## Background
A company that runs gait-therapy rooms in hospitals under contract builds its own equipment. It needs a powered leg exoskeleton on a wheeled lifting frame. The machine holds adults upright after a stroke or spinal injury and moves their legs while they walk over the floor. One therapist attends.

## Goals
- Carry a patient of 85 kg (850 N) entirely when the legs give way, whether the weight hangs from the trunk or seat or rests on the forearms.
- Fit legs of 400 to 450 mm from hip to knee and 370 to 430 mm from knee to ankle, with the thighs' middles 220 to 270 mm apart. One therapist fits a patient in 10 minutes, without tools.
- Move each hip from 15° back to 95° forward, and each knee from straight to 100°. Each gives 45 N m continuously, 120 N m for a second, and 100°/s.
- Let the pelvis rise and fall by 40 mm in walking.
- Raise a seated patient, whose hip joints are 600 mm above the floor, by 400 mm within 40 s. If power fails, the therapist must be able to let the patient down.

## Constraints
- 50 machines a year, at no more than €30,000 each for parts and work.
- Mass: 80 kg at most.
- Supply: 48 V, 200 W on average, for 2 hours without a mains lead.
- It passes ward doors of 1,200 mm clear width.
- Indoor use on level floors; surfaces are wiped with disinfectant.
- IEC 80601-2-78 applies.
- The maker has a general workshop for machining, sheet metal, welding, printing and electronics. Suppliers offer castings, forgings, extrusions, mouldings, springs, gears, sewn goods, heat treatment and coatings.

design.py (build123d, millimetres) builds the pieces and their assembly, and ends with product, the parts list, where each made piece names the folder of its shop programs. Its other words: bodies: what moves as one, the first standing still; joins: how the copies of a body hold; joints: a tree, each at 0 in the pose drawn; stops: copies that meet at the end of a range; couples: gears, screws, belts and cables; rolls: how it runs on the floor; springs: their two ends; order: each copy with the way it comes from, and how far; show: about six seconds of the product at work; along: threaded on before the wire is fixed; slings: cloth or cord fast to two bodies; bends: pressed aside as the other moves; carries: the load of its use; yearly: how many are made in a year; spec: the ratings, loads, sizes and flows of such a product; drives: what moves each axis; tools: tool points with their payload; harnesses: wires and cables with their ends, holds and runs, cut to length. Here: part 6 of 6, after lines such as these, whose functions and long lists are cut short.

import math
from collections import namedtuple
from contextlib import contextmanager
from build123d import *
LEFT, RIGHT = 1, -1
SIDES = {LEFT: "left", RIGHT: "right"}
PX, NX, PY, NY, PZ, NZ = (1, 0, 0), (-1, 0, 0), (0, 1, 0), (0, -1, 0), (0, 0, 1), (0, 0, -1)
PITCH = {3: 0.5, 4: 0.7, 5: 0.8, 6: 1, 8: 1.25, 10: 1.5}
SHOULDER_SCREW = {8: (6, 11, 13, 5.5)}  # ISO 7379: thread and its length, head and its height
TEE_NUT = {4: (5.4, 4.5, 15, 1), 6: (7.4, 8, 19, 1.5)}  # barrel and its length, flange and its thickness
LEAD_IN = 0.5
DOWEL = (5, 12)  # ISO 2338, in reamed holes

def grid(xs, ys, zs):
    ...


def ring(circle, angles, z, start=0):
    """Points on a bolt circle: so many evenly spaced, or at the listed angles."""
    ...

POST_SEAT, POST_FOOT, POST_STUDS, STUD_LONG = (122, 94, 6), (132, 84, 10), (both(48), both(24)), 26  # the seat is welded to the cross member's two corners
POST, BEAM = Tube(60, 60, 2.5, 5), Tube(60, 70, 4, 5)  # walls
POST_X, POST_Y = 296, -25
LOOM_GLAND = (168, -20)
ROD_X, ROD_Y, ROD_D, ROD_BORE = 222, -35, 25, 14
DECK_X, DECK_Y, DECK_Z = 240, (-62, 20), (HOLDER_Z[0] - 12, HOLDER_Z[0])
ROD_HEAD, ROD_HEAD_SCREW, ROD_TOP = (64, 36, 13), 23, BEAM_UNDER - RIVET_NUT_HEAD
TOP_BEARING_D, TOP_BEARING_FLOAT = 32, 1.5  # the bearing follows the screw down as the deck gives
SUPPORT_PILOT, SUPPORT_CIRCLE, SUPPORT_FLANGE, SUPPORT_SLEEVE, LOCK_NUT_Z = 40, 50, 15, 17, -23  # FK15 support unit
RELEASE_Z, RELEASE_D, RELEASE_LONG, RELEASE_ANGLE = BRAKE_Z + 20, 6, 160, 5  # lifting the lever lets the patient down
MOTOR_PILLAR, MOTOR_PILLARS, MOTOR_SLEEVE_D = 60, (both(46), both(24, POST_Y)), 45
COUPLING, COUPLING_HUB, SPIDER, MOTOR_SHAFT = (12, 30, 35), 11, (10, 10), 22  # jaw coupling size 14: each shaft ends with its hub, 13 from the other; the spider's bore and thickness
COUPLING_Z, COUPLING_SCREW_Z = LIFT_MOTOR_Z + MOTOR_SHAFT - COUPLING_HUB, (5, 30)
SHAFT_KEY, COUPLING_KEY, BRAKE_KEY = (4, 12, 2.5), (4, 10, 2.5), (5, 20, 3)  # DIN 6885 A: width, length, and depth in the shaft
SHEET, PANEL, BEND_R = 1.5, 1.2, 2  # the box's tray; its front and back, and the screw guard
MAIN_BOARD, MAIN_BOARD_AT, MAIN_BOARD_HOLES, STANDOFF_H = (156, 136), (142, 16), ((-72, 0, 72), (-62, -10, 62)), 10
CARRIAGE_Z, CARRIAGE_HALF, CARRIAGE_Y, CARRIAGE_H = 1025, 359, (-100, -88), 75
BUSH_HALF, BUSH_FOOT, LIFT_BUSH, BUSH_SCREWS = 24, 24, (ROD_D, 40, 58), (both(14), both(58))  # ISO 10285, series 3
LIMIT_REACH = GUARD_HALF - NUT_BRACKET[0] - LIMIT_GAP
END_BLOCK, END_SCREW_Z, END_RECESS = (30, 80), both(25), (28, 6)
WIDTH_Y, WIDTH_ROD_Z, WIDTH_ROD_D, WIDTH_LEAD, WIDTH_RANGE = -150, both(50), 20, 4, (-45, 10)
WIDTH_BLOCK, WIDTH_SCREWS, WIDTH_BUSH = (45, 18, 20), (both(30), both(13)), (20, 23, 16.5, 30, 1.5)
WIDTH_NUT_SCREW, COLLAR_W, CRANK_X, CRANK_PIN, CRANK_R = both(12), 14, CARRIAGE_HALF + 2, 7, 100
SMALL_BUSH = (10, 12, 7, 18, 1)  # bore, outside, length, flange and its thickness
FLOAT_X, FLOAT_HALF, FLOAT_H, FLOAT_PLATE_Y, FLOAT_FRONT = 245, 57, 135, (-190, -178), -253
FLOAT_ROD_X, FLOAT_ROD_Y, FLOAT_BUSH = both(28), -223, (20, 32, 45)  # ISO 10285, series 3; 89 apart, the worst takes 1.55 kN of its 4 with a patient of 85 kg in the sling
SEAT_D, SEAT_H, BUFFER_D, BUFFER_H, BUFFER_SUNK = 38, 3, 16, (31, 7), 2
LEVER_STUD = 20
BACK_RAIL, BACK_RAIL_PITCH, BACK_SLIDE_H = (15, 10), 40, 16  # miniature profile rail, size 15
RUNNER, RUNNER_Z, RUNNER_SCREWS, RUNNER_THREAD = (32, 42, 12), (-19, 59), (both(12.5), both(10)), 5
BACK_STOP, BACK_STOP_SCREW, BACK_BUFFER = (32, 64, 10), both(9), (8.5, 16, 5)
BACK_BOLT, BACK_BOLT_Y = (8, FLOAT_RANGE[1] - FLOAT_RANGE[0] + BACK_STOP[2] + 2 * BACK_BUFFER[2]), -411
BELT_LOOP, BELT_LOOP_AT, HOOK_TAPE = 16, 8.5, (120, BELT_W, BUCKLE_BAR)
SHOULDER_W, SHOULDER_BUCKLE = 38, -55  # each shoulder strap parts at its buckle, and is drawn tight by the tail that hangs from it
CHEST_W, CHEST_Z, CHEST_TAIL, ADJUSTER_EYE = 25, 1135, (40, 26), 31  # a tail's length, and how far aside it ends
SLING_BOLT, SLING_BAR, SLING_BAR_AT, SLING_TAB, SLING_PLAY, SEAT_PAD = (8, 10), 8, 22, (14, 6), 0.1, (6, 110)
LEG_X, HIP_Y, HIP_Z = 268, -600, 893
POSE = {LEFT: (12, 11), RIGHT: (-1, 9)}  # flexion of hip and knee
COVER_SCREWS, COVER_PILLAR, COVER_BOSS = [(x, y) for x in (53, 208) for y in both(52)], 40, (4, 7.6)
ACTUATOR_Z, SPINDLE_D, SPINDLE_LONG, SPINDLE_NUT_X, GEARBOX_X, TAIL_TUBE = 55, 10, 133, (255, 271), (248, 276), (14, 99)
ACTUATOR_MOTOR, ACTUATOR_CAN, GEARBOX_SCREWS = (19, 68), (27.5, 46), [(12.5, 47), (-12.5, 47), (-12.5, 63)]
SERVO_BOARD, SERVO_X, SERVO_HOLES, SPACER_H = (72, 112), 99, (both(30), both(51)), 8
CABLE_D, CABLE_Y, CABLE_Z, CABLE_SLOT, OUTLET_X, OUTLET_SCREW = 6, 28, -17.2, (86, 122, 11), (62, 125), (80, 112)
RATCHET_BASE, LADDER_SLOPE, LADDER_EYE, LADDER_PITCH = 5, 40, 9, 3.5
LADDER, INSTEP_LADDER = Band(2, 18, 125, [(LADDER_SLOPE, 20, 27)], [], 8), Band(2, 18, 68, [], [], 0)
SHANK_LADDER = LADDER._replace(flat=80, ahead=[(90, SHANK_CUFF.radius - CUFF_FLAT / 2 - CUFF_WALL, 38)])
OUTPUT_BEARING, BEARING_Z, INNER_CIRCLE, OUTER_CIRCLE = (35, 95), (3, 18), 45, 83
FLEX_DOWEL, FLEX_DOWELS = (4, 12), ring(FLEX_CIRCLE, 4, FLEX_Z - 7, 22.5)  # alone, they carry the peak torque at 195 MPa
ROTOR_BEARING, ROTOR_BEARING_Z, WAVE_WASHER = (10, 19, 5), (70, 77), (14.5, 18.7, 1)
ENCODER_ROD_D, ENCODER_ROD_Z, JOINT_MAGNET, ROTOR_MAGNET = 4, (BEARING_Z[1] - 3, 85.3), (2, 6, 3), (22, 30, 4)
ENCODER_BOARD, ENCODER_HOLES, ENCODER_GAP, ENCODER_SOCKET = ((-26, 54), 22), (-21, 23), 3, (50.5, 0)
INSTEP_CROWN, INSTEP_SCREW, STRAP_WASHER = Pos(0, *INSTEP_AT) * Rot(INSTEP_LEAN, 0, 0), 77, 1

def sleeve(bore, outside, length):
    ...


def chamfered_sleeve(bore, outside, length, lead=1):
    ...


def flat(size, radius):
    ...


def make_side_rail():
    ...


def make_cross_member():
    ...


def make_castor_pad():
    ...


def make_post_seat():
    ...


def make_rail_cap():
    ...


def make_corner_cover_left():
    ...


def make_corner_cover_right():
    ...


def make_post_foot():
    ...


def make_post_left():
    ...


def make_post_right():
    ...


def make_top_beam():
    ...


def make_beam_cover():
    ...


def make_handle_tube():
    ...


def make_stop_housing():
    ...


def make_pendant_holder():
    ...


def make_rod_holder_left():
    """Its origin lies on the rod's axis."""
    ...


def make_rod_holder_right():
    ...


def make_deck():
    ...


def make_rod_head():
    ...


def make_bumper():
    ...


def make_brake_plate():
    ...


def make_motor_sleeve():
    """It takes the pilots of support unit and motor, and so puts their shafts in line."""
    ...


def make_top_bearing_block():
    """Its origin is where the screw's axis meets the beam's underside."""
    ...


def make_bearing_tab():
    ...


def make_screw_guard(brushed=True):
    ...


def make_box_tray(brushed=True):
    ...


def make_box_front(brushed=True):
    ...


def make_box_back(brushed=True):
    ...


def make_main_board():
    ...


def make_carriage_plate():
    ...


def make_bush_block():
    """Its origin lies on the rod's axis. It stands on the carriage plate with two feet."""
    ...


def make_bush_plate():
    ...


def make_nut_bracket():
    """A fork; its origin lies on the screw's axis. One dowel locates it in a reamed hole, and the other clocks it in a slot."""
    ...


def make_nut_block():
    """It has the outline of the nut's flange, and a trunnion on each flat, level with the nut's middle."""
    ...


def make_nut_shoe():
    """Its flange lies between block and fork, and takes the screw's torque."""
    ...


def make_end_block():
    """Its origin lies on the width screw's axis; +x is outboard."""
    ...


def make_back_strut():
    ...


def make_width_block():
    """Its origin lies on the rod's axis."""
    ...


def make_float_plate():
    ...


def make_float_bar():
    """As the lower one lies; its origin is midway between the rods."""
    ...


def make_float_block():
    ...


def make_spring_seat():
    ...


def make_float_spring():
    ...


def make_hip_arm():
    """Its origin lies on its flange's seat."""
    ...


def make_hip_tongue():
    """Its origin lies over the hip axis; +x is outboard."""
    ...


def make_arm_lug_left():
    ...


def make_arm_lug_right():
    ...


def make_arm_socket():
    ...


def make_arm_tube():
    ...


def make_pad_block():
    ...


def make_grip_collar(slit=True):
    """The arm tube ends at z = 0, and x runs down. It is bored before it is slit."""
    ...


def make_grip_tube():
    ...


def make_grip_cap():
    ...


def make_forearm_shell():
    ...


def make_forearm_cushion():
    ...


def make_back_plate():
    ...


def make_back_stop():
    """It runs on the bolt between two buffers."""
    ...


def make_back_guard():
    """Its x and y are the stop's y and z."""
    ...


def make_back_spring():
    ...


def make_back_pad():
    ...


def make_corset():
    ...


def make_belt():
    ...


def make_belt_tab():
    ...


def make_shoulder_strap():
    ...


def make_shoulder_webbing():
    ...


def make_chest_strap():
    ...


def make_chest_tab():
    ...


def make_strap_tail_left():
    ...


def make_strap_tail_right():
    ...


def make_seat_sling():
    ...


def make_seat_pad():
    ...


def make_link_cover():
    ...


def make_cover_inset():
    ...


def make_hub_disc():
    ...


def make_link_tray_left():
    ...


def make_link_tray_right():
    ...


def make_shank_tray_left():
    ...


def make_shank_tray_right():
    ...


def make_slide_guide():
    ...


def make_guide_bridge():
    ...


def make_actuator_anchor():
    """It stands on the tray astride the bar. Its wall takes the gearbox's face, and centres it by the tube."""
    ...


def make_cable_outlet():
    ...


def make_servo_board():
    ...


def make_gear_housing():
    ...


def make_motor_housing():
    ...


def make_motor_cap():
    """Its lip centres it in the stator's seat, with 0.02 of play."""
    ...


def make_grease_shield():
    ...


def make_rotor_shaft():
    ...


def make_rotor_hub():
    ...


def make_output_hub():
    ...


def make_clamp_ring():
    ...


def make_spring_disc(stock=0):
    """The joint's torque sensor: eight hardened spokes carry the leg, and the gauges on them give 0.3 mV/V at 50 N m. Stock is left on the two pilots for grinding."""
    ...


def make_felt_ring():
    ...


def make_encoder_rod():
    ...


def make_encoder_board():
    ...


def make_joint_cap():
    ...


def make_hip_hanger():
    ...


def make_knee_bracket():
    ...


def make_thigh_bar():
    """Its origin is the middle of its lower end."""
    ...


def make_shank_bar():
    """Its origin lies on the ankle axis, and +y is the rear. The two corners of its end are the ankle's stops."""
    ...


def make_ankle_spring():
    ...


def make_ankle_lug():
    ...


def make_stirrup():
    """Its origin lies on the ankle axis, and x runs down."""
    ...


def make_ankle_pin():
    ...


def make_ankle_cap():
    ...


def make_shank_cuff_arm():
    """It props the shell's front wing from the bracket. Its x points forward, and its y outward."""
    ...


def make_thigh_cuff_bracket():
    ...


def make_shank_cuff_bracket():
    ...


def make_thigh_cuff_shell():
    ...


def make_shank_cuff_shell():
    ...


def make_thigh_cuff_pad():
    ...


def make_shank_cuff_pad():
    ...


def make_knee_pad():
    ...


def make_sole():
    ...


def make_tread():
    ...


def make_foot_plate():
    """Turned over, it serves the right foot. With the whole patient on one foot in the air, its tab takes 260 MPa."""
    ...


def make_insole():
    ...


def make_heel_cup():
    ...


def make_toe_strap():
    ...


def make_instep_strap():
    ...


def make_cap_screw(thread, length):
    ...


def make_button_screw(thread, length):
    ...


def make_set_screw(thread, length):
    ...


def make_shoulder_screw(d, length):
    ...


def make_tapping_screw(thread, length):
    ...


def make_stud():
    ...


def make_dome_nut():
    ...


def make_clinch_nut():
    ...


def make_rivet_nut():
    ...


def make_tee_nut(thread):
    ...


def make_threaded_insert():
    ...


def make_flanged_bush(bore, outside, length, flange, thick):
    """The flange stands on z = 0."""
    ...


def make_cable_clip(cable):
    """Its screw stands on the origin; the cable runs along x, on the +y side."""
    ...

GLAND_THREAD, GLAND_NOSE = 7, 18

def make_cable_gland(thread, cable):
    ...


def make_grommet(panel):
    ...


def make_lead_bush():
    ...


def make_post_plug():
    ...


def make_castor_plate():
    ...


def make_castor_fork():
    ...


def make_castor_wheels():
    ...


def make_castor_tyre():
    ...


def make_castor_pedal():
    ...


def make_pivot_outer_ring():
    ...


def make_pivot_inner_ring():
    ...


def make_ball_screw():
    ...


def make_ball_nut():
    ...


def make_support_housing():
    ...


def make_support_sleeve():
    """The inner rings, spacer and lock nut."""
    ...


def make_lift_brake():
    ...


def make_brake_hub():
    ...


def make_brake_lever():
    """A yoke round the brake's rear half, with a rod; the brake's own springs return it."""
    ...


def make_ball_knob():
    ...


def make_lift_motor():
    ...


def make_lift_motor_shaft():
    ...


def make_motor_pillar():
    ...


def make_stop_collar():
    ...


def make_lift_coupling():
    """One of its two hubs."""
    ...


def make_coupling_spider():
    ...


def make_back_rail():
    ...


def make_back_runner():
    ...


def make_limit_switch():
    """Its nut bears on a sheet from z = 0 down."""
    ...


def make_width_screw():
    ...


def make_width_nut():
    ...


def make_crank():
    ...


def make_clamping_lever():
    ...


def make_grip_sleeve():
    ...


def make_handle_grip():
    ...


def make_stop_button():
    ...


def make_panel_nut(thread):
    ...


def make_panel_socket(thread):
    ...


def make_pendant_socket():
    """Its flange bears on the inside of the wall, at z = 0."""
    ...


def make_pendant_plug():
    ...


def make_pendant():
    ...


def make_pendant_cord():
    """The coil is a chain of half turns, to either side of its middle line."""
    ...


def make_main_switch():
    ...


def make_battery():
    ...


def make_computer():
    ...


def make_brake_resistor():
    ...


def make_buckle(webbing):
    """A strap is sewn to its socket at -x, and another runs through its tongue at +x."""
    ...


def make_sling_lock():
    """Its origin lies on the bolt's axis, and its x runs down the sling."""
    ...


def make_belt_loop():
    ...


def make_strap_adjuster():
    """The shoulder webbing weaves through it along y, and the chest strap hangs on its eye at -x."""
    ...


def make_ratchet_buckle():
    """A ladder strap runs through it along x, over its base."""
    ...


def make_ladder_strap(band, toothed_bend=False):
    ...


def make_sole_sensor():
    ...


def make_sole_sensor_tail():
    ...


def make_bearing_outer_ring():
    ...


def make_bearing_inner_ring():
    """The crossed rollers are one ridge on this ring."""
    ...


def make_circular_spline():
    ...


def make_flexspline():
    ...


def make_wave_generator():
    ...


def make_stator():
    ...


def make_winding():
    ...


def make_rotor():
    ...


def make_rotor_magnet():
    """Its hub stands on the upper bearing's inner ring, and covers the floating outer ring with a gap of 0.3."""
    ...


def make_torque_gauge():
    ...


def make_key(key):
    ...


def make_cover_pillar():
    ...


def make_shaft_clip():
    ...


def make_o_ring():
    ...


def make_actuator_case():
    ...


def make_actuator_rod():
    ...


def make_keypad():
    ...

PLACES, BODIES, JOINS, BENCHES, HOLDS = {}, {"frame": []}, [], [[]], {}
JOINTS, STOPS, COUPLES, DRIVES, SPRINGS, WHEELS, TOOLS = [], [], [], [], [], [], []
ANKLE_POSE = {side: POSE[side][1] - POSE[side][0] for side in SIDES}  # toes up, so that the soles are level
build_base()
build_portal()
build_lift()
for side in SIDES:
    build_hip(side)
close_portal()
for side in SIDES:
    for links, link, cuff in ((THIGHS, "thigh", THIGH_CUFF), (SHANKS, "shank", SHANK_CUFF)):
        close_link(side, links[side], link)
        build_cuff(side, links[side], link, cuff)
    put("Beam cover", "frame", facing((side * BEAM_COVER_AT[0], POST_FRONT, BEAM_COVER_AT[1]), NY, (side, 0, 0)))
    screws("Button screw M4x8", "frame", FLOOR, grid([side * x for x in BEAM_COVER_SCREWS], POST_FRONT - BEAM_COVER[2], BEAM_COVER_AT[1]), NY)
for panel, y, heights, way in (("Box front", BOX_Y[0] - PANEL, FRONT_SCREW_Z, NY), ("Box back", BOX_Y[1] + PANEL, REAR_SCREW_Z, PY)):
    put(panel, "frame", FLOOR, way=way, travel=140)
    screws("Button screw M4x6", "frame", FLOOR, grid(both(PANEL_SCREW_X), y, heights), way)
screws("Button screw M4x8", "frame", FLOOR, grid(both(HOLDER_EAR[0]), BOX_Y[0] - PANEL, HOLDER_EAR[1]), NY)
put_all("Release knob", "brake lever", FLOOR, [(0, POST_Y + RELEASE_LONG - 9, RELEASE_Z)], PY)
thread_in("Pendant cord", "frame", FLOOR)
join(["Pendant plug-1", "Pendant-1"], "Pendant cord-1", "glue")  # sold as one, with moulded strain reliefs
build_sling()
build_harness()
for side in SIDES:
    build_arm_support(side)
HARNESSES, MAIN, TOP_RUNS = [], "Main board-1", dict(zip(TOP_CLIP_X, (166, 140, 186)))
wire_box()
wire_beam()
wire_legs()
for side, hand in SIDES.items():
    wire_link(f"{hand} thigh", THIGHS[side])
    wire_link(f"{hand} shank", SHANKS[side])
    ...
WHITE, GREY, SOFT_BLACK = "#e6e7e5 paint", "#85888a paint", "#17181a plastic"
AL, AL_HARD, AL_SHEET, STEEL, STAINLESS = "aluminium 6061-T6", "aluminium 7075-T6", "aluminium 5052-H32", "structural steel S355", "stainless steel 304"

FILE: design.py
MADE = {
    (STEEL, GREY): ["Side rail", "Cross member", "Castor pad", "Post seat"],
    ("PA12", GREY): ["Rail cap", "Corner cover left", "Corner cover right"],
    ("PA12", WHITE): ["Stop housing", "Pendant holder"],
    ("PC-ABS V0", "#f3f3f1 plastic"): ["Link cover"],
    ("PA12", SOFT_BLACK): ["Cable outlet", "Sole"],
    (AL_SHEET, WHITE): ["Beam cover", "Screw guard", "Box tray", "Box front", "Box back"],
    (AL, WHITE): ["Post foot", "Post left", "Post right", "Top beam", "Handle tube", "Rod holder left", "Rod holder right", "Rod head", "Top bearing block", "Bearing tab",
                  "Carriage plate", "End block", "Back strut", "Float plate", "Float bar", "Float block"],
    (AL_HARD, WHITE): ["Hip arm"],
    (AL, "aluminium"): ["Deck", "Bush block", "Bush plate", "Nut bracket", "Width block", "Grip cap", "Brake plate", "Motor sleeve"],
    (AL, "black anodised"): ["Pad block", "Grip collar", "Link tray left", "Link tray right", "Shank tray left", "Shank tray right", "Ankle lug", "Stirrup", "Thigh cuff bracket", "Shank cuff bracket", "Ankle cap"],
    (AL_HARD, "#1d1e20 anodised"): ["Hip hanger", "Knee bracket", "Thigh bar", "Shank bar", "Foot plate", "Back plate", "Back stop", "Thigh cuff shell", "Shank cuff shell", "Shank cuff arm"],
    (AL_SHEET, "#1d1e20 anodised"): ["Heel cup"],
    (AL_HARD, "aluminium"): ["Hip tongue", "Gear housing", "Motor housing", "Motor cap", "Rotor hub", "Output hub", "Actuator anchor", "Guide bridge"],
    (AL_HARD, "polished aluminium"): ["Arm tube"],
    (STEEL, "nickel"): ["Arm lug left", "Arm lug right", "Arm socket"],
    ("felt", "black fabric"): ["Felt ring"],
    ("aluminium 6061-T4", "aluminium"): ["Grip tube"],
    (STAINLESS, "stainless steel"): ["Clamp ring"],
    ("stainless steel 303", "stainless steel"): ["Encoder rod", "Rotor shaft"],
    ("alloy steel 42CrMo4", "blackened steel"): ["Spring disc", "Ankle pin"],
    ("spring steel", "#3f7d48 paint"): ["Float spring"],
    ("spring steel", "blackened steel"): ["Ankle spring", "Back spring"],
    ("acetal (POM)", "white plastic"): ["Slide guide", "Spring seat"],
    ("FR4", "green plastic"): ["Main board", "Servo board", "Encoder board"],
    ("PC", "clear"): ["Grease shield"],
    ("acrylic", "#2c2d30 plastic"): ["Cover inset"],
    ("acrylic", SOFT_BLACK): ["Hub disc"],
    ("ABS", "#26272a plastic"): ["Forearm shell", "Joint cap", "Back guard"],
    ("rubber NR", "#d9d6b4 rubber"): ["Bumper"],
    ("rubber NR", "black rubber"): ["Tread", "Insole"],
    ("fabric", "black fabric"): ["Forearm cushion", "Back pad", "Corset", "Belt", "Belt tab", "Shoulder strap", "Shoulder webbing", "Chest strap", "Chest tab", "Strap tail left", "Strap tail right",
                                 "Thigh cuff pad", "Shank cuff pad", "Knee pad", "Seat sling", "Seat pad", "Toe strap", "Instep strap"],
    (AL, "grey anodised"): ["Nut block"],
    ("acetal (POM)", "black plastic"): ["Nut shoe"],
}


def thread(male, d, spots, way, length, pitch=None):
    return [{"male": male, "d": d, "pitch": pitch or PITCH[d], "from": list(p), "to": [a + length * b for a, b in zip(p, way)]} for p in spots]


def unit(name, material, finish, grams, threads=(), **more):
    return {"bought": name, "material": material, "finish": finish, "grams": grams, **({"threads": threads} if threads else {}), **more}


FINE_THREADS = {"Top beam": {"threads": thread(False, 16, [(LOOM_GLAND[0], LOOM_GLAND[1] - POST_Y, -BEAM.h / 2)], PZ, BEAM.wall, 1.5)}}
CASTOR = "twin-wheel medical castor 100, plate 72 x 94, 100 kg"
GEAR = "strain wave reducer, cup type, size 25, 100 to 1, 67 N m rated, 157 peak, with four dowel holes in the cup's boss"
MOTOR = "frameless torque motor 70 x 10, bore 40, 20 poles, 0.75 N m, 48 V"
ROLLER_BEARING = "crossed roller bearing with bolt holes, RU66, 35 x 95 x 15, static 22.3 kN"
BALL_SCREW = "ball screw and nut 20 x 5, thread 822 long, 15.2 kN"
LEAD_SCREW = "lead screw Tr16 x 4, left and right hand, with two block nuts"
LIFT_MOTOR = "bevel gear motor 48 V 100 W, 180 rpm, 2.7 N m, keyed shaft, with Hall encoder"
BRAKE = "spring-applied brake 48 V 11 W, 2 N m, keyed bore 15, with hand release"
BACK_GUIDE = "miniature profile rail size 15, 180 long, with two carriages, 5.6 kN"
JAW_COUPLING = "jaw coupling size 14, 30 x 35, bores 12 with keyways and set screws, 7.5 N m"
SUPPORT = "screw support unit FK15, paired angular contact bearings"
ACTUATOR = "non-captive linear actuator: gear motor 12 V 12 W turning a nut on a through spindle Tr10 x 2, 133 long, 1000 N, holds 2500 N, 1.6 mm/s, self-locking, with multi-turn potentiometer"
STOP_BUTTON = "mushroom emergency stop, 16 mm hole, 30 mm head, twist release, 2 NC, 24 V 3 A"
MAIN_SWITCH = "latching push switch, 22 mm hole, on-off, 3 A 60 V DC"
CHARGING = "round panel socket 16 mm, 3 pins, 125 V 7 A"
PENDANT_SOCKET = "round panel socket M12 x 1, rear mounting, 4 pins, 60 V 4 A"
PENDANT_UNIT = "hand pendant with touch display, 12 V 2 W, CAN, on a coiled cord with an M12 plug"
PROXIMITY = "inductive proximity switch M8, flush, NPN, normally closed, 12 V, 3 mm on all metals"
SENSORS = "heel and forefoot force sensors 30 mm, 1 kN, on one flat tail"
BOUGHT = {
    "Castor plate": unit(CASTOR, "steel", "#55585c paint", 230),
    "Castor fork": unit(CASTOR, "PA6", "#d8d7cf plastic", 190),
    "Castor wheels": unit(CASTOR, "PA6", "#d8d7cf plastic", 170),
    "Castor tyre": unit(CASTOR, "polyurethane", "#4b4d50 plastic", 35),
    "Castor brake pedal": unit(CASTOR, "PA6", "#b5443a plastic", 10),
    "Castor release pedal": unit(CASTOR, "PA6", "#3f7d48 plastic", 10),
    "Post stud": {"bought": f"ROD M10x{STUD_LONG}"},
    "Dome nut": {"bought": "DIN1587 M10", "finish": WHITE},
    "Dowel": {"bought": "ISO2338 5x12"},
    "Crank pin": {"bought": "ISO2338 3x16"},
    "Clinch nut": {"bought": "CLINCH M4"},
    "Clinch standoff": {"bought": "STANDOFF M3x10"},
    "Threaded insert": {"bought": "INSERT M3x4"},
    "Shaft clip": {"bought": "DIN6799 9"},
    "Housing seal": {"bought": "ORING 85x1.5"},
    **{f"{name} bearing {part} ring": {"bought": f"BEARING {size}"} for name, size in (("Rotor", 6800), ("Top", 6002)) for part in ("inner", "outer")},
    "Rivet nut": unit("knurled steel rivet nut M5, flat head, as set in a wall of 2.5 to 4 mm", "zinc steel", "zinc steel", 2.2, thread(False, 5, [(0, 0, -6.8)], NZ, 5.5)),
    **{f"Tee nut M{d}": unit(f"round-base tee nut M{d} x {length}, flange {flange}, no prongs", "steel", "blackened steel", grams, thread(False, d, [(0, 0, thick)], NZ, length + thick))
       for (d, (_, length, flange, thick)), grams in zip(TEE_NUT.items(), (1.6, 3.9))},
    "Strap washer": unit("large or penny washer ISO7093 M4, 12 x 1, zinc steel", "zinc steel", "zinc steel", 0.8),
    "Flexspline dowel": unit("hardened dowel pin ISO 8734 4 x 12", "steel", "ground steel", 1.2),
    **{name: unit(f"shoulder screw ISO 7379 {d} x {length}, 12.9", "steel", "blackened steel", grams, thread(True, SHOULDER_SCREW[d][0], [(0, 0, -length)], NZ, SHOULDER_SCREW[d][1]))
       for name, (d, length), grams in (("Sling bolt", SLING_BOLT, 11), ("Back bolt", BACK_BOLT, 35))},
    "Brake key": unit("parallel key DIN 6885 A 5 x 5 x 20", "steel", "steel", 3.7),
    "Coupling key": unit("parallel key DIN 6885 A 4 x 4 x 10", "steel", "steel", 1.2),
    "Shaft key": unit("parallel key DIN 6885 A 4 x 4 x 12", "steel", "steel", 1.4),
    "Post plug": unit("tube end plug for tube 60 x 60 x 2-3", "HDPE", "white plastic", 22),
    "Handle grip": unit("handle grip for tube 25, closed end", "rubber", "#77797a rubber", 60),
    "Grip sleeve": unit("foam grip hose 28 x 38, cut to 315", "foam", "#7d7f7c rubber", 40),
    "Stop button": unit(STOP_BUTTON, "PA6", "red plastic", 16, thread(True, 16, [(0, 0, -0.5)], NZ, 9, 1)),
    "Stop button nut": unit(STOP_BUTTON, "PA6", "grey plastic", 1.5, thread(False, 16, [(0, 0, 0)], PZ, 3, 1)),
    "Post grommet": unit("rubber grommet for a 25 mm hole, 25 x 19, 2.5 mm wall", "rubber", "black rubber", 3),
    "Box grommet": unit("rubber grommet for a 25 mm hole, 25 x 19, 1.5 mm wall", "rubber", "black rubber", 3),
    "Lead bush": unit("rubber strain relief bush for a 6 mm hole, grips 2.3 mm", "rubber", "black rubber", 0.2),
    **{f"{name} gland M{d}": unit(f"cable gland M{d} x 1.5, nylon, grips {cable} mm", "PA6", "black plastic", d / 4, thread(True, d, [(0, 0, 0)], NZ, GLAND_THREAD, 1.5))
       for name, d, cable in (("Sensor", 12, 4), ("Cable", 12, 6), ("Cable", 16, 8))},
    **{f"Cable clip {d}": unit(f"cable clip, P type, nylon, for {d} mm and an M4 screw", "PA6", "black plastic", 0.6) for d in (4, 6, 8)},
    "Pendant socket": unit(PENDANT_SOCKET, "zinc", "nickel", 8, thread(True, 12, [(0, 0, 0)], PZ, BEAM.wall + 10, 1)),
    "Pendant socket nut": unit(PENDANT_SOCKET, "brass", "nickel", 2.5, thread(False, 12, [(0, 0, 0)], PZ, 3, 1)),
    "Pendant cord": unit(PENDANT_UNIT, "rubber", "white plastic", 70),
    "Pendant plug": unit(PENDANT_UNIT, "zinc", "#3a3b3d plastic", 10, thread(False, 12, [(0, 0, 4)], PZ, 6, 1)),
    "Pendant": unit(PENDANT_UNIT, "ABS", "white plastic", 190),
    "Main switch": unit(MAIN_SWITCH, "PA6", "black plastic", 12, thread(True, 22, [(0, 0, 0)], NZ, 12, 1)),
    "Main switch nut": unit(MAIN_SWITCH, "PA6", "black plastic", 1, thread(False, 22, [(0, 0, 0)], PZ, 3, 1)),
    "Charging socket": unit(CHARGING, "zinc", "nickel", 10, thread(True, 16, [(0, 0, 0)], NZ, 10, 1)),
    "Charging socket nut": unit(CHARGING, "brass", "nickel", 3, thread(False, 16, [(0, 0, 0)], PZ, 3, 1)),
    "Battery": unit("lithium-ion battery pack 48 V 10 Ah, with protection circuit, thermistor and 25 A fuse", "PC-ABS V0", "#28508c plastic", 2700),
    "Computer": unit("fanless embedded computer 12 V 8 W, CAN and wireless", "aluminium", "black paint", 240),
    "Brake resistor": unit("aluminium-clad resistor 22 ohm 50 W", "aluminium", "brass", 30),
    "Limit switch": unit(PROXIMITY, "brass", "nickel", 12, thread(True, 8, [(0, 0, 0)], NZ, LIMIT_REACH, 1)),
    "Limit switch nut": unit(PROXIMITY, "brass", "nickel", 2, thread(False, 8, [(0, 0, 0)], PZ, 3, 1)),
    "Guide rod": unit("hollow shaft 25 h6 x 14, C60E quenched and tempered, induction-hardened, chromed, 876 long", "steel", "chrome", 2317),
    **{f"Rod pivot {part} ring": unit("spherical plain bearing GE25 C, 25 x 42 x 20, PTFE-lined", "bearing steel", "ground steel", grams) for part, grams in (("outer", 55), ("inner", 60))},
    "Width rod": unit("hardened hollow shaft 20 h6 x 14, chromed, 706 long", "steel", "chrome", 890),
    "Float rod": unit("hardened hollow shaft 20 h6 x 14, chromed, 270 long", "steel", "chrome", 340),
    "Lift bush": unit("self-aligning linear ball bush 25 x 40 x 58, double track, 6.7 kN", "bearing steel and polymer", "black plastic", 130),
    "Float bush": unit("self-aligning linear ball bush 20 x 32 x 45, double track, 4 kN", "bearing steel and polymer", "black plastic", 66),
    "Width bush": unit("flanged plain bush 20 x 23 x 16.5, flange 30, plastic", "PA6", "black plastic", 3),
    "Small bush": unit("flanged plain bush 10 x 12 x 7, flange 18, steel-backed PTFE", "steel", "grey steel", 2.8),
    "Float buffer": unit("urethane spring rod 16, cut to 33", "rubber", "#77797a rubber", 8),
    "Float top buffer": unit("urethane spring rod 16, cut to 9", "rubber", "#77797a rubber", 2.2),
    "Back buffer": unit("urethane spring tube 16 x 8.5, 90 Shore A, cut to 5", "rubber", "#77797a rubber", 0.9),
    "Stop collar": unit("set collar DIN 705 A, 20 x 32 x 14", "aluminium", "aluminium", 18, thread(False, 6, [(WIDTH_ROD_D / 2, 0, COLLAR_W / 2)], PX, 6)),
    "Lift brake": unit(BRAKE, "steel and copper", "blackened steel", 680),
    "Brake hub": unit(BRAKE, "steel", "steel", 65),
    "Brake lever": unit(BRAKE, "steel", "zinc steel", 60, thread(True, 6, [(0, RELEASE_LONG, 0)], NY, 12)),
    "Release knob": unit("ball knob DIN 319, 25, M6", "bakelite", "red plastic", 11, thread(False, 6, [(0, 0, 0)], PZ, 11)),
    "Back rail": unit(BACK_GUIDE, "steel", "ground steel", 190),
    "Back runner": unit(BACK_GUIDE, "steel", "ground steel", 59, thread(False, 3, grid(RUNNER_SCREWS[0], -BACK_SLIDE_H, RUNNER_SCREWS[1]), PY, RUNNER_THREAD)),
    "Ball screw": unit(BALL_SCREW, "bearing steel", "bright steel", 2000, thread(True, 15, [(0, 0, DECK_Z[1] + LOCK_NUT_Z)], PZ, 10, 1)),
    "Ball nut": unit(BALL_SCREW, "bearing steel", "grey steel", 338),
    "Screw support housing": unit(SUPPORT, "steel", "blackened steel", 330),
    "Screw support sleeve": unit(SUPPORT, "bearing steel", "ground steel", 70, thread(False, 15, [(0, 0, LOCK_NUT_Z)], PZ, 8, 1)),
    "Lift coupling": unit(JAW_COUPLING, "aluminium", "aluminium", 20, thread(False, 4, [(0, -COUPLING[0] / 2, COUPLING_SCREW_Z[0])], NY, 9)),
    "Coupling spider": unit(JAW_COUPLING, "polyurethane", "#d9822b plastic", 5),
    "Lift motor": unit(LIFT_MOTOR, "aluminium and steel", "black paint", 1250),
    "Lift motor shaft": unit(LIFT_MOTOR, "steel", "steel", 130),
    "Motor pillar": unit("hexagon standoff M5 x 60, female-female, steel", "steel", "zinc steel", 36, thread(False, 5, [(0, 0, 0), (0, 0, MOTOR_PILLAR - 14)], PZ, 14)),
    "Width screw": unit(LEAD_SCREW, "steel", "blackened steel", 900, thread(True, 10, [(0, 0, CARRIAGE_HALF)], PZ, 18)),
    "Width nut": unit(LEAD_SCREW, "acetal (POM)", "black plastic", 55, thread(False, 6, grid(WIDTH_NUT_SCREW, FLOAT_PLATE_Y[1] - WIDTH_Y, 0), PY, 12)),
    "Width crank": unit("hand crank 100 with a revolving handle and an M10 bush", "PA6", "black plastic", 70, thread(False, 10, [(0, 0, 0)], PZ, 16)),
    "Clamping lever": unit("adjustable clamping lever M6 x 20, low, lever 42 mm", "zinc", "black paint", 30, thread(True, 6, [(0, 0, 0)], NZ, LEVER_STUD)),
    "Output bearing outer ring": unit(ROLLER_BEARING, "bearing steel", "ground steel", 371),
    "Output bearing inner ring": unit(ROLLER_BEARING, "bearing steel", "ground steel", 249, thread(False, 4, ring(INNER_CIRCLE, 8, BEARING_Z[0], 22.5), PZ, 15)),
    "Circular spline": unit(GEAR, "cast iron", "grey steel", 210),
    "Flexspline": unit(GEAR, "alloy steel", "bright steel", 84),
    "Wave generator": unit(GEAR, "bearing steel", "bright steel", 126),
    "Stator": unit(MOTOR, "laminated silicon steel", "steel", 89),
    "Winding": unit(MOTOR, "copper, potted", "copper", 52),
    "Rotor": unit(MOTOR, "steel ring with neodymium magnets", "nickel", 72),
    "Rotor encoder magnet": unit("encoder magnet ring 22 x 30 x 4, magnetised radially in 20 poles, on an aluminium hub with bore 10", "bonded neodymium and aluminium", "grey steel", 11),
    "Joint encoder magnet": unit("ring magnet 6 x 2 x 3, magnetised across", "neodymium", "nickel", 0.6),
    "Torque gauge": unit("strain gauge bridge for torque, 1000 ohm, on a ring foil 53 x 61, with lead", "PET", "#b5793a plastic", 0.4),
    "Bearing spacer": unit("spacer ring 10.1 x 12.5 x 2, steel", "steel", "ground steel", 0.7),
    "Wave washer": unit("wave spring washer for a 19 mm bearing, 1.6 free, 30 N at 1", "spring steel", "blackened steel", 0.2),

    "Cover pillar": unit("hexagon standoff M3 x 40, male-female, aluminium", "aluminium", "aluminium", 2.8, thread(True, 3, [(0, 0, 0)], NZ, 6) + thread(False, 3, [(0, 0, COVER_PILLAR)], NZ, 8)),
    "Encoder spacer": unit("spacer sleeve 3.2 x 6 x 3, nylon", "PA6", "white plastic", 0.07),
    "Board spacer": unit("spacer sleeve 3.2 x 6 x 8, aluminium", "aluminium", "aluminium", 0.4),
    "Length actuator case": unit(ACTUATOR, "aluminium and steel", "black paint", 245, thread(False, 4, [(GEARBOX_X[0], *spot) for spot in GEARBOX_SCREWS], PX, 10)),
    "Length actuator rod": unit(ACTUATOR, "steel", "blackened steel", 65, thread(False, 6, [(0, 0, 0)], NX, 14)),
    "Length keypad": unit("sealed keypad with two keys, 12 V 50 mA, JST PH 3", "PC", "#dcdcda plastic", 6),
    "Ratchet buckle": unit("ratchet buckle for 18 mm ladder strap, steel base with an M4 thread", "steel and PA6", "#303134 plastic", 16, thread(False, 4, [(0, 0, 0)], PZ, RATCHET_BASE)),
    "Ladder strap": unit("toothed ladder strap 18 x 165 for a ratchet buckle", "PA6", "#303134 plastic", 6),
    "Instep ladder strap": unit("toothed ladder strap 18 x 68 for a ratchet buckle", "PA6", "#303134 plastic", 2.5),
    "Shank ladder strap": unit("toothed ladder strap 18 x 200 for a ratchet buckle", "PA6", "#303134 plastic", 7),
    **{f"Buckle {w}": unit(f"side-release buckle for {w} mm webbing, with a ladder lock", "acetal (POM)", "#303134 plastic", grams) for w, grams in ((CHEST_W, 9), (SHOULDER_W, 18))},
    "Belt loop": unit("welded rectangular loop for 50 mm webbing, wire 4", "steel", "blackened steel", 14),
    "Hook tape": unit("sew-on hook tape 50 mm, cut to 120, as it lies in the pile", "fabric", "black fabric", 3),
    "Sling lock": unit("forged ladder lock for 50 mm webbing, with an 8 mm bolt eye, 3 kN", "aluminium", "black anodised", 44),
    "Strap adjuster": unit("three-bar chest strap slider for 38 mm webbing, with a 25 mm eye", "acetal (POM)", "#303134 plastic", 5),
    "Sole sensor": unit(SENSORS, "PET", "#55585c plastic", 3),
    "Sole sensor tail": unit(SENSORS, "PET", "#55585c plastic", 2),
}
SCREW_KINDS = {"Cap screw": "ISO4762", "Button screw": "ISO7380", "Set screw": "ISO4026", "Tapping screw": "TAPPING"}
SCREWS = {name: {"bought": name.replace(kind, standard)} for name in PLACES for kind, standard in SCREW_KINDS.items() if name.startswith(kind)}


def stride(forward, phase):
    angles = {"swing": ((28, 58, 6), (2, 6, 4)), "strike": ((22, 6, 0), (-14, 14, 12))}[phase]
    move = {}
    for side, (hip, knee, ankle) in zip((forward, -forward), angles):
        move |= {f"{SIDES[side]} hip": hip - POSE[side][0], f"{SIDES[side]} knee": knee - POSE[side][1], f"{SIDES[side]} ankle": ankle - ANKLE_POSE[side]}
    return move | dict.fromkeys(("left float", "right float", "back slide"), {"swing": 16, "strike": -10}[phase])


def lengths(more):
    return {f"{hand} {link} length": more for hand in SIDES.values() for link in ("thigh", "shank")}


SHOW = [
    {"move": {"lift": 130, "width crank": -900, **lengths(50)}, "seconds": 1.0},
    {"move": {"lift": 6, "width crank": 0, **lengths(0)}, "seconds": 0.8},
    *[{"move": {**stride(side, phase), "roll": 230 * k}, "seconds": 0.65} for k, (side, phase) in enumerate(((RIGHT, "swing"), (RIGHT, "strike"), (LEFT, "swing"), (LEFT, "strike")), 1)],
    {"move": {**stride(RIGHT, "swing"), "right hip": 68, "right knee": 75, "roll": 1100}, "seconds": 0.9},
]


def copies(name, piece):
    return [place * piece for place in PLACES[name]]


if __name__ == "__main__":
    assembly = Compound(children=[
        *copies("Cross member", make_cross_member()),  # Cross member
        *copies("Side rail", make_side_rail()),  # Side rail
        *copies("Post seat", make_post_seat()),  # Post seat
        *copies("Post stud", make_stud()),  # Post stud
        *copies("Castor pad", make_castor_pad()),  # Castor pad
        *copies("Rail cap", make_rail_cap()),  # Rail cap
        *copies("Corner cover left", make_corner_cover_left()),  # Corner cover left
        *copies("Castor tyre", make_castor_tyre()),  # Castor tyre
        *copies("Castor brake pedal", make_castor_pedal()),  # Castor brake pedal
        *copies("Castor release pedal", make_castor_pedal()),  # Castor release pedal
        *copies("Castor plate", make_castor_plate()),  # Castor plate
        *copies("Castor fork", make_castor_fork()),  # Castor fork
        *copies("Castor wheels", make_castor_wheels()),  # Castor wheels
        *copies("Cap screw M6x10", make_cap_screw(6, 10)),  # Cap screw M6x10
        *copies("Corner cover right", make_corner_cover_right()),  # Corner cover right
        *copies("Top beam", make_top_beam()),  # Top beam
        *copies("Post left", make_post_left()),  # Post left
        *copies("Post foot", make_post_foot()),  # Post foot
        *copies("Handle tube", make_handle_tube()),  # Handle tube
        *copies("Post right", make_post_right()),  # Post right
        *copies("Rivet nut", make_rivet_nut()),  # Rivet nut
        *copies("Dome nut", make_dome_nut()),  # Dome nut
        *copies("Handle grip", make_handle_grip()),  # Handle grip
        *copies("Post grommet", make_grommet(POST.wall)),  # Post grommet
        *copies("Cable gland M16", make_cable_gland(16, 8)),  # Cable gland M16
        *copies("Deck", make_deck()),  # Deck
        *copies("Rod holder left", make_rod_holder_left()),  # Rod holder left
        *copies("Rod holder right", make_rod_holder_right()),  # Rod holder right
        *copies("Cap screw M8x25", make_cap_screw(8, 25)),  # Cap screw M8x25
        *copies("Guide rod", chamfered_sleeve(ROD_BORE, ROD_D, ROD_TOP - DECK_Z[1])),  # Guide rod
        *copies("Rod pivot outer ring", make_pivot_outer_ring()),  # Rod pivot outer ring
        *copies("Rod pivot inner ring", make_pivot_inner_ring()),  # Rod pivot inner ring
        *copies("Set screw M6x8", make_set_screw(6, 8)),  # Set screw M6x8
        *copies("Bumper", make_bumper()),  # Bumper
        *copies("Screw support housing", make_support_housing()),  # Screw support housing
        *copies("Screw support sleeve", make_support_sleeve()),  # Screw support sleeve
        *copies("Brake plate", make_brake_plate()),  # Brake plate
        *copies("Cap screw M5x30", make_cap_screw(5, 30)),  # Cap screw M5x30
        *copies("Lift brake", make_lift_brake()),  # Lift brake
        *copies("Brake hub", make_brake_hub()),  # Brake hub
        *copies("Brake lever", make_brake_lever()),  # Brake lever
        *copies("Cap screw M4x45", make_cap_screw(4, 45)),  # Cap screw M4x45
        *copies("Carriage plate", make_carriage_plate()),  # Carriage plate
        *copies("Dowel", sleeve(0, *DOWEL)),  # Dowel
        *copies("Back strut", make_back_strut()),  # Back strut
        *copies("Cap screw M8x30", make_cap_screw(8, 30)),  # Cap screw M8x30
        *copies("Nut bracket", make_nut_bracket()),  # Nut bracket
        *copies("Cap screw M6x25", make_cap_screw(6, 25)),  # Cap screw M6x25
        *copies("Bush block", make_bush_block()),  # Bush block
        *copies("Lift bush", chamfered_sleeve(LIFT_BUSH[0] + 0.06, *LIFT_BUSH[1:], LEAD_IN)),  # Lift bush
        *copies("Bush plate", make_bush_plate()),  # Bush plate
        *copies("Button screw M4x8", make_button_screw(4, 8)),  # Button screw M4x8
        *copies("Width rod", chamfered_sleeve(14, WIDTH_ROD_D, 2 * (CARRIAGE_HALF - END_RECESS[1]))),  # Width rod
        *copies("Width screw", make_width_screw()),  # Width screw
        *copies("Stop collar", make_stop_collar()),  # Stop collar
        *copies("Float plate", make_float_plate()),  # Float plate
        *copies("Arm lug left", make_arm_lug_left()),  # Arm lug left
        *copies("Arm socket", make_arm_socket()),  # Arm socket
        *copies("Width block", make_width_block()),  # Width block
        *copies("Width bush", make_flanged_bush(*WIDTH_BUSH)),  # Width bush
        *copies("Button screw M6x20", make_button_screw(6, 20)),  # Button screw M6x20
        *copies("Button screw M6x30", make_button_screw(6, 30)),  # Button screw M6x30
        *copies("Width nut", make_width_nut()),  # Width nut
        *copies("Float block", make_float_block()),  # Float block
        *copies("Float bush", chamfered_sleeve(FLOAT_BUSH[0] + 0.06, *FLOAT_BUSH[1:], LEAD_IN)),  # Float bush
        *copies("Button screw M6x8", make_button_screw(6, 8)),  # Button screw M6x8
        *copies("Float rod", chamfered_sleeve(14, FLOAT_BUSH[0], 2 * FLOAT_H)),  # Float rod
        *copies("Spring seat", make_spring_seat()),  # Spring seat
        *copies("Float spring", make_float_spring()),  # Float spring
        *copies("Float bar", make_float_bar()),  # Float bar
        *copies("Float buffer", sleeve(0, BUFFER_D, BUFFER_H[0] + BUFFER_SUNK)),  # Float buffer
        *copies("Set screw M5x12", make_set_screw(5, 12)),  # Set screw M5x12
        *copies("Float top buffer", sleeve(0, BUFFER_D, BUFFER_H[1] + BUFFER_SUNK)),  # Float top buffer
        *copies("Cap screw M6x60", make_cap_screw(6, 60)),  # Cap screw M6x60
        *copies("End block", make_end_block()),  # End block
        *copies("Small bush", make_flanged_bush(*SMALL_BUSH)),  # Small bush
        *copies("Cap screw M8x70", make_cap_screw(8, 70)),  # Cap screw M8x70
        *copies("Set screw M8x16", make_set_screw(8, 16)),  # Set screw M8x16
        *copies("Arm lug right", make_arm_lug_right()),  # Arm lug right
        *copies("Width crank", make_crank()),  # Width crank
        *copies("Crank pin", sleeve(0, 3, 16)),  # Crank pin
        *copies("Cable clip 8", make_cable_clip(8)),  # Cable clip 8
        *copies("Cable clip 6", make_cable_clip(6)),  # Cable clip 6
        *copies("Nut block", make_nut_block()),  # Nut block
        *copies("Nut shoe", make_nut_shoe()),  # Nut shoe
        *copies("Ball screw", make_ball_screw()),  # Ball screw
        *copies("Ball nut", make_ball_nut()),  # Ball nut
        *copies("Cap screw M6x20", make_cap_screw(6, 20)),  # Cap screw M6x20
        *copies("Brake key", make_key(BRAKE_KEY)),  # Brake key
        *copies("Rod head", make_rod_head()),  # Rod head
        *copies("Top bearing block", make_top_bearing_block()),  # Top bearing block
        *copies("Top bearing outer ring", sleeve(20.5, TOP_BEARING_D, 9)),  # Top bearing outer ring
        *copies("Top bearing inner ring", sleeve(15, 20.4, 9)),  # Top bearing inner ring
        *copies("Shaft key", make_key(SHAFT_KEY)),  # Shaft key
        *copies("Lift coupling", make_lift_coupling()),  # Lift coupling
        *copies("Coupling spider", make_coupling_spider()),  # Coupling spider
        *copies("Coupling key", make_key(COUPLING_KEY)),  # Coupling key
        *copies("Motor sleeve", make_motor_sleeve()),  # Motor sleeve
        *copies("Motor pillar", make_motor_pillar()),  # Motor pillar
        *copies("Cap screw M5x25", make_cap_screw(5, 25)),  # Cap screw M5x25
        *copies("Lift motor", make_lift_motor()),  # Lift motor
        *copies("Lift motor shaft", make_lift_motor_shaft()),  # Lift motor shaft
        *copies("Cap screw M5x16", make_cap_screw(5, 16)),  # Cap screw M5x16
        *copies("Computer", make_computer()),  # Computer
        *copies("Brake resistor", make_brake_resistor()),  # Brake resistor
        *copies("Button screw M3x8", make_button_screw(3, 8)),  # Button screw M3x8
        *copies("Box tray", make_box_tray()),  # Box tray
        *copies("Clinch nut", make_clinch_nut()),  # Clinch nut
        *copies("Clinch standoff", sleeve(3, 4.2, STANDOFF_H)),  # Clinch standoff
        *copies("Battery", make_battery()),  # Battery
        *copies("Main board", make_main_board()),  # Main board
        *copies("Box grommet", make_grommet(SHEET)),  # Box grommet
        *copies("Main switch", make_main_switch()),  # Main switch
        *copies("Main switch nut", make_panel_nut(22)),  # Main switch nut
        *copies("Charging socket", make_panel_socket(16)),  # Charging socket
        *copies("Charging socket nut", make_panel_nut(16)),  # Charging socket nut
        *copies("Button screw M5x12", make_button_screw(5, 12)),  # Button screw M5x12
        *copies("Cap screw M5x20", make_cap_screw(5, 20)),  # Cap screw M5x20
        *copies("Bearing tab", make_bearing_tab()),  # Bearing tab
        *copies("Button screw M5x25", make_button_screw(5, 25)),  # Button screw M5x25
        *copies("Button screw M5x20", make_button_screw(5, 20)),  # Button screw M5x20
        *copies("Screw guard", make_screw_guard()),  # Screw guard
        *copies("Limit switch", make_limit_switch()),  # Limit switch
        *copies("Limit switch nut", make_panel_nut(8)),  # Limit switch nut
        *copies("Cable clip 4", make_cable_clip(4)),  # Cable clip 4
        *copies("Button screw M4x6", make_button_screw(4, 6)),  # Button screw M4x6
        *copies("Hip arm", make_hip_arm()),  # Hip arm
        *copies("Hip tongue", make_hip_tongue()),  # Hip tongue
        *copies("Link tray left", make_link_tray_left()),  # Link tray left
        *copies("Output bearing outer ring", make_bearing_outer_ring()),  # Output bearing outer ring
        *copies("Output bearing inner ring", make_bearing_inner_ring()),  # Output bearing inner ring
        *copies("Output hub", make_output_hub()),  # Output hub
        *copies("Flexspline dowel", sleeve(0, *FLEX_DOWEL)),  # Flexspline dowel
        *copies("Cap screw M4x10", make_cap_screw(4, 10)),  # Cap screw M4x10
        *copies("Gear housing", make_gear_housing()),  # Gear housing
        *copies("Cap screw M4x20", make_cap_screw(4, 20)),  # Cap screw M4x20
        *copies("Spring disc", make_spring_disc()),  # Spring disc
        *copies("Torque gauge", make_torque_gauge()),  # Torque gauge
        *copies("Cap screw M4x12", make_cap_screw(4, 12)),  # Cap screw M4x12
        *copies("Flexspline", make_flexspline()),  # Flexspline
        *copies("Circular spline", make_circular_spline()),  # Circular spline
        *copies("Clamp ring", make_clamp_ring()),  # Clamp ring
        *copies("Cap screw M4x16", make_cap_screw(4, 16)),  # Cap screw M4x16
        *copies("Housing seal", make_o_ring()),  # Housing seal
        *copies("Encoder rod", make_encoder_rod()),  # Encoder rod
        *copies("Motor housing", make_motor_housing()),  # Motor housing
        *copies("Grease shield", make_grease_shield()),  # Grease shield
        *copies("Stator", make_stator()),  # Stator
        *copies("Winding", make_winding()),  # Winding
        *copies("Rotor shaft", make_rotor_shaft()),  # Rotor shaft
        *copies("Rotor hub", make_rotor_hub()),  # Rotor hub
        *copies("Rotor", make_rotor()),  # Rotor
        *copies("Rotor bearing outer ring", sleeve(13, *ROTOR_BEARING[1:])),  # Rotor bearing outer ring
        *copies("Rotor bearing inner ring", sleeve(ROTOR_BEARING[0], 12.9, ROTOR_BEARING[2])),  # Rotor bearing inner ring
        *copies("Bearing spacer", sleeve(10.1, 12.5, ROTOR_BEARING_Z[1] - ROTOR_BEARING_Z[0] - ROTOR_BEARING[2])),  # Bearing spacer
        *copies("Motor cap", make_motor_cap()),  # Motor cap
        *copies("Wave washer", sleeve(*WAVE_WASHER)),  # Wave washer
        *copies("Rotor encoder magnet", make_rotor_magnet()),  # Rotor encoder magnet
        *copies("Wave generator", make_wave_generator()),  # Wave generator
        *copies("Shaft clip", make_shaft_clip()),  # Shaft clip
        *copies("Cap screw M3x20", make_cap_screw(3, 20)),  # Cap screw M3x20
        *copies("Joint encoder magnet", sleeve(*JOINT_MAGNET)),  # Joint encoder magnet
        *copies("Encoder spacer", sleeve(3.2, 6, ENCODER_GAP)),  # Encoder spacer
        *copies("Encoder board", make_encoder_board()),  # Encoder board
        *copies("Button screw M3x10", make_button_screw(3, 10)),  # Button screw M3x10
        *copies("Cable outlet", make_cable_outlet()),  # Cable outlet
        *copies("Lead bush", make_lead_bush()),  # Lead bush
        *copies("Thigh cuff bracket", make_thigh_cuff_bracket()),  # Thigh cuff bracket
        *copies("Cable gland M12", make_cable_gland(12, CABLE_D)),  # Cable gland M12
        *copies("Slide guide", make_slide_guide()),  # Slide guide
        *copies("Actuator anchor", make_actuator_anchor()),  # Actuator anchor
        *copies("Cap screw M5x35", make_cap_screw(5, 35)),  # Cap screw M5x35
        *copies("Guide bridge", make_guide_bridge()),  # Guide bridge
        *copies("Length actuator case", make_actuator_case()),  # Length actuator case
        *copies("Length actuator rod", make_actuator_rod()),  # Length actuator rod
        *copies("Cap screw M4x30", make_cap_screw(4, 30)),  # Cap screw M4x30
        *copies("Board spacer", sleeve(3.2, 6, SPACER_H)),  # Board spacer
        *copies("Servo board", make_servo_board()),  # Servo board
        *copies("Button screw M3x16", make_button_screw(3, 16)),  # Button screw M3x16
        *copies("Hip hanger", make_hip_hanger()),  # Hip hanger
        *copies("Felt ring", make_felt_ring()),  # Felt ring
        *copies("Cap screw M5x10", make_cap_screw(5, 10)),  # Cap screw M5x10
        *copies("Joint cap", make_joint_cap()),  # Joint cap
        *copies("Knee bracket", make_knee_bracket()),  # Knee bracket
        *copies("Thigh bar", make_thigh_bar()),  # Thigh bar
        *copies("Button screw M6x16", make_button_screw(6, 16)),  # Button screw M6x16
        *copies("Cap screw M6x16", make_cap_screw(6, 16)),  # Cap screw M6x16
        *copies("Set screw M3x16", make_set_screw(3, 16)),  # Set screw M3x16
        *copies("Shank cuff bracket", make_shank_cuff_bracket()),  # Shank cuff bracket
        *copies("Sensor gland M12", make_cable_gland(12, 4)),  # Sensor gland M12
        *copies("Shank bar", make_shank_bar()),  # Shank bar
        *copies("Ankle lug", make_ankle_lug()),  # Ankle lug
        *copies("Ankle spring", make_ankle_spring()),  # Ankle spring
        *copies("Sole", make_sole()),  # Sole
        *copies("Tread", make_tread()),  # Tread
        *copies("Foot plate", make_foot_plate()),  # Foot plate
        *copies("Tapping screw 2.9x16", make_tapping_screw(2.9, 16)),  # Tapping screw 2.9x16
        *copies("Sole sensor", make_sole_sensor()),  # Sole sensor
        *copies("Sole sensor tail", make_sole_sensor_tail()),  # Sole sensor tail
        *copies("Insole", make_insole()),  # Insole
        *copies("Heel cup", make_heel_cup()),  # Heel cup
        *copies("Toe strap", make_toe_strap()),  # Toe strap
        *copies("Ratchet buckle", make_ratchet_buckle()),  # Ratchet buckle
        *copies("Strap washer", sleeve(4.3, 12, STRAP_WASHER)),  # Strap washer
        *copies("Ladder strap", make_ladder_strap(LADDER)),  # Ladder strap
        *copies("Tee nut M4", make_tee_nut(4)),  # Tee nut M4
        *copies("Button screw M4x12", make_button_screw(4, 12)),  # Button screw M4x12
        *copies("Instep strap", make_instep_strap()),  # Instep strap
        *copies("Instep ladder strap", make_ladder_strap(INSTEP_LADDER)),  # Instep ladder strap
        *copies("Stirrup", make_stirrup()),  # Stirrup
        *copies("Button screw M8x25", make_button_screw(8, 25)),  # Button screw M8x25
        *copies("Ankle pin", make_ankle_pin()),  # Ankle pin
        *copies("Ankle cap", make_ankle_cap()),  # Ankle cap
        *copies("Link tray right", make_link_tray_right()),  # Link tray right
        *copies("Shank tray left", make_shank_tray_left()),  # Shank tray left
        *copies("Shank tray right", make_shank_tray_right()),  # Shank tray right
        *copies("Pendant socket", make_pendant_socket()),  # Pendant socket
        *copies("Pendant socket nut", make_panel_nut(12)),  # Pendant socket nut
        *copies("Pendant plug", make_pendant_plug()),  # Pendant plug
        *copies("Post plug", make_post_plug()),  # Post plug
        *copies("Stop housing", make_stop_housing()),  # Stop housing
        *copies("Stop button", make_stop_button()),  # Stop button
        *copies("Stop button nut", make_panel_nut(16)),  # Stop button nut
        *copies("Pendant holder", make_pendant_holder()),  # Pendant holder
        *copies("Pendant", make_pendant()),  # Pendant
        *copies("Link cover", make_link_cover()),  # Link cover
        *copies("Threaded insert", make_threaded_insert()),  # Threaded insert
        *copies("Cover pillar", make_cover_pillar()),  # Cover pillar
        *copies("Length keypad", make_keypad()),  # Length keypad
        *copies("Cover inset", make_cover_inset()),  # Cover inset
        *copies("Hub disc", make_hub_disc()),  # Hub disc
        *copies("Thigh cuff shell", make_thigh_cuff_shell()),  # Thigh cuff shell
        *copies("Thigh cuff pad", make_thigh_cuff_pad()),  # Thigh cuff pad
        *copies("Button screw M4x10", make_button_screw(4, 10)),  # Button screw M4x10
        *copies("Shank cuff shell", make_shank_cuff_shell()),  # Shank cuff shell
        *copies("Shank cuff arm", make_shank_cuff_arm()),  # Shank cuff arm
        *copies("Shank ladder strap", make_ladder_strap(SHANK_LADDER, toothed_bend=True)),  # Shank ladder strap
        *copies("Shank cuff pad", make_shank_cuff_pad()),  # Shank cuff pad
        *copies("Knee pad", make_knee_pad()),  # Knee pad
        *copies("Beam cover", make_beam_cover()),  # Beam cover
        *copies("Box front", make_box_front()),  # Box front
        *copies("Box back", make_box_back()),  # Box back
        *copies("Release knob", make_ball_knob()),  # Release knob
        *copies("Pendant cord", make_pendant_cord()),  # Pendant cord
        *copies("Seat sling", make_seat_sling()),  # Seat sling
        *copies("Seat pad", make_seat_pad()),  # Seat pad
        *copies("Sling lock", make_sling_lock()),  # Sling lock
        *copies("Sling bolt", make_shoulder_screw(*SLING_BOLT)),  # Sling bolt
        *copies("Back rail", make_back_rail()),  # Back rail
        *copies("Back runner", make_back_runner()),  # Back runner
        *copies("Cap screw M3x12", make_cap_screw(3, 12)),  # Cap screw M3x12
        *copies("Back spring", make_back_spring()),  # Back spring
        *copies("Back plate", make_back_plate()),  # Back plate
        *copies("Back stop", make_back_stop()),  # Back stop
        *copies("Back guard", make_back_guard()),  # Back guard
        *copies("Back buffer", sleeve(*BACK_BUFFER)),  # Back buffer
        *copies("Back bolt", make_shoulder_screw(*BACK_BOLT)),  # Back bolt
        *copies("Back pad", make_back_pad()),  # Back pad
        *copies("Corset", make_corset()),  # Corset
        *copies("Belt", make_belt()),  # Belt
        *copies("Belt tab", make_belt_tab()),  # Belt tab
        *copies("Belt loop", make_belt_loop()),  # Belt loop
        *copies("Hook tape", flat(HOOK_TAPE, 3)),  # Hook tape
        *copies("Shoulder strap", make_shoulder_strap()),  # Shoulder strap
        *copies("Chest strap", make_chest_strap()),  # Chest strap
        *copies("Buckle 25", make_buckle(25)),  # Buckle 25
        *copies("Strap adjuster", make_strap_adjuster()),  # Strap adjuster
        *copies("Chest tab", make_chest_tab()),  # Chest tab
        *copies("Shoulder webbing", make_shoulder_webbing()),  # Shoulder webbing
        *copies("Strap tail left", make_strap_tail_left()),  # Strap tail left
        *copies("Strap tail right", make_strap_tail_right()),  # Strap tail right
        *copies("Buckle 38", make_buckle(38)),  # Buckle 38

        *copies("Tee nut M6", make_tee_nut(6)),  # Tee nut M6
        *copies("Button screw M6x10", make_button_screw(6, 10)),  # Button screw M6x10
        *copies("Arm tube", make_arm_tube()),  # Arm tube
        *copies("Button screw M6x40", make_button_screw(6, 40)),  # Button screw M6x40
        *copies("Pad block", make_pad_block()),  # Pad block
        *copies("Set screw M6x10", make_set_screw(6, 10)),  # Set screw M6x10
        *copies("Set screw M4x8", make_set_screw(4, 8)),  # Set screw M4x8
        *copies("Forearm shell", make_forearm_shell()),  # Forearm shell
        *copies("Forearm cushion", make_forearm_cushion()),  # Forearm cushion
        *copies("Grip collar", make_grip_collar()),  # Grip collar
        *copies("Grip tube", make_grip_tube()),  # Grip tube
        *copies("Grip sleeve", make_grip_sleeve()),  # Grip sleeve
        *copies("Grip cap", make_grip_cap()),  # Grip cap
        *copies("Clamping lever", make_clamping_lever()),  # Clamping lever
    ])

product = {
    "name": "Gait training exoskeleton on a wheeled lifting frame",
    "yearly": 50,
    "pieces": {**{name: {"folder": name.lower().replace(" ", "_"), "material": material, "finish": finish, **FINE_THREADS.get(name, {})}
                  for (material, finish), names in MADE.items() for name in names}, **BOUGHT, **SCREWS},
    "bodies": BODIES,
    "joins": JOINS,
    "joints": JOINTS,
    "stops": STOPS,
    "couples": COUPLES,
    "drives": DRIVES,
    "springs": SPRINGS,
    "bends": [[f"Strap tail {hand}-1", f"Thigh cuff shell-{k}"] for k, hand in enumerate(SIDES.values(), 1)],
    "slings": [["Seat sling-1", "left float", "right float"]],
    "tools": TOOLS + [{"on": "Back plate-1", "at": [0, HIP_Y, CARRIAGE_Z], "payload_kg": 85}],
    "rolls": {"along": list(NY), "wheels": WHEELS},
    "harnesses": HARNESSES,
    "order": BENCHES[0],
    "show": SHOW,
    "carries": [{"on": on, "newtons": 850} for on in (["Seat sling-1"], ["Back plate-1"], ["Pad block-1", "Pad block-2"])],  # a patient of 85 kg: in the sling, in the harness or on the forearms
    "spec": {"grams": 80000, "volts": 48, "watts": 200, "run_hours": 2},
}
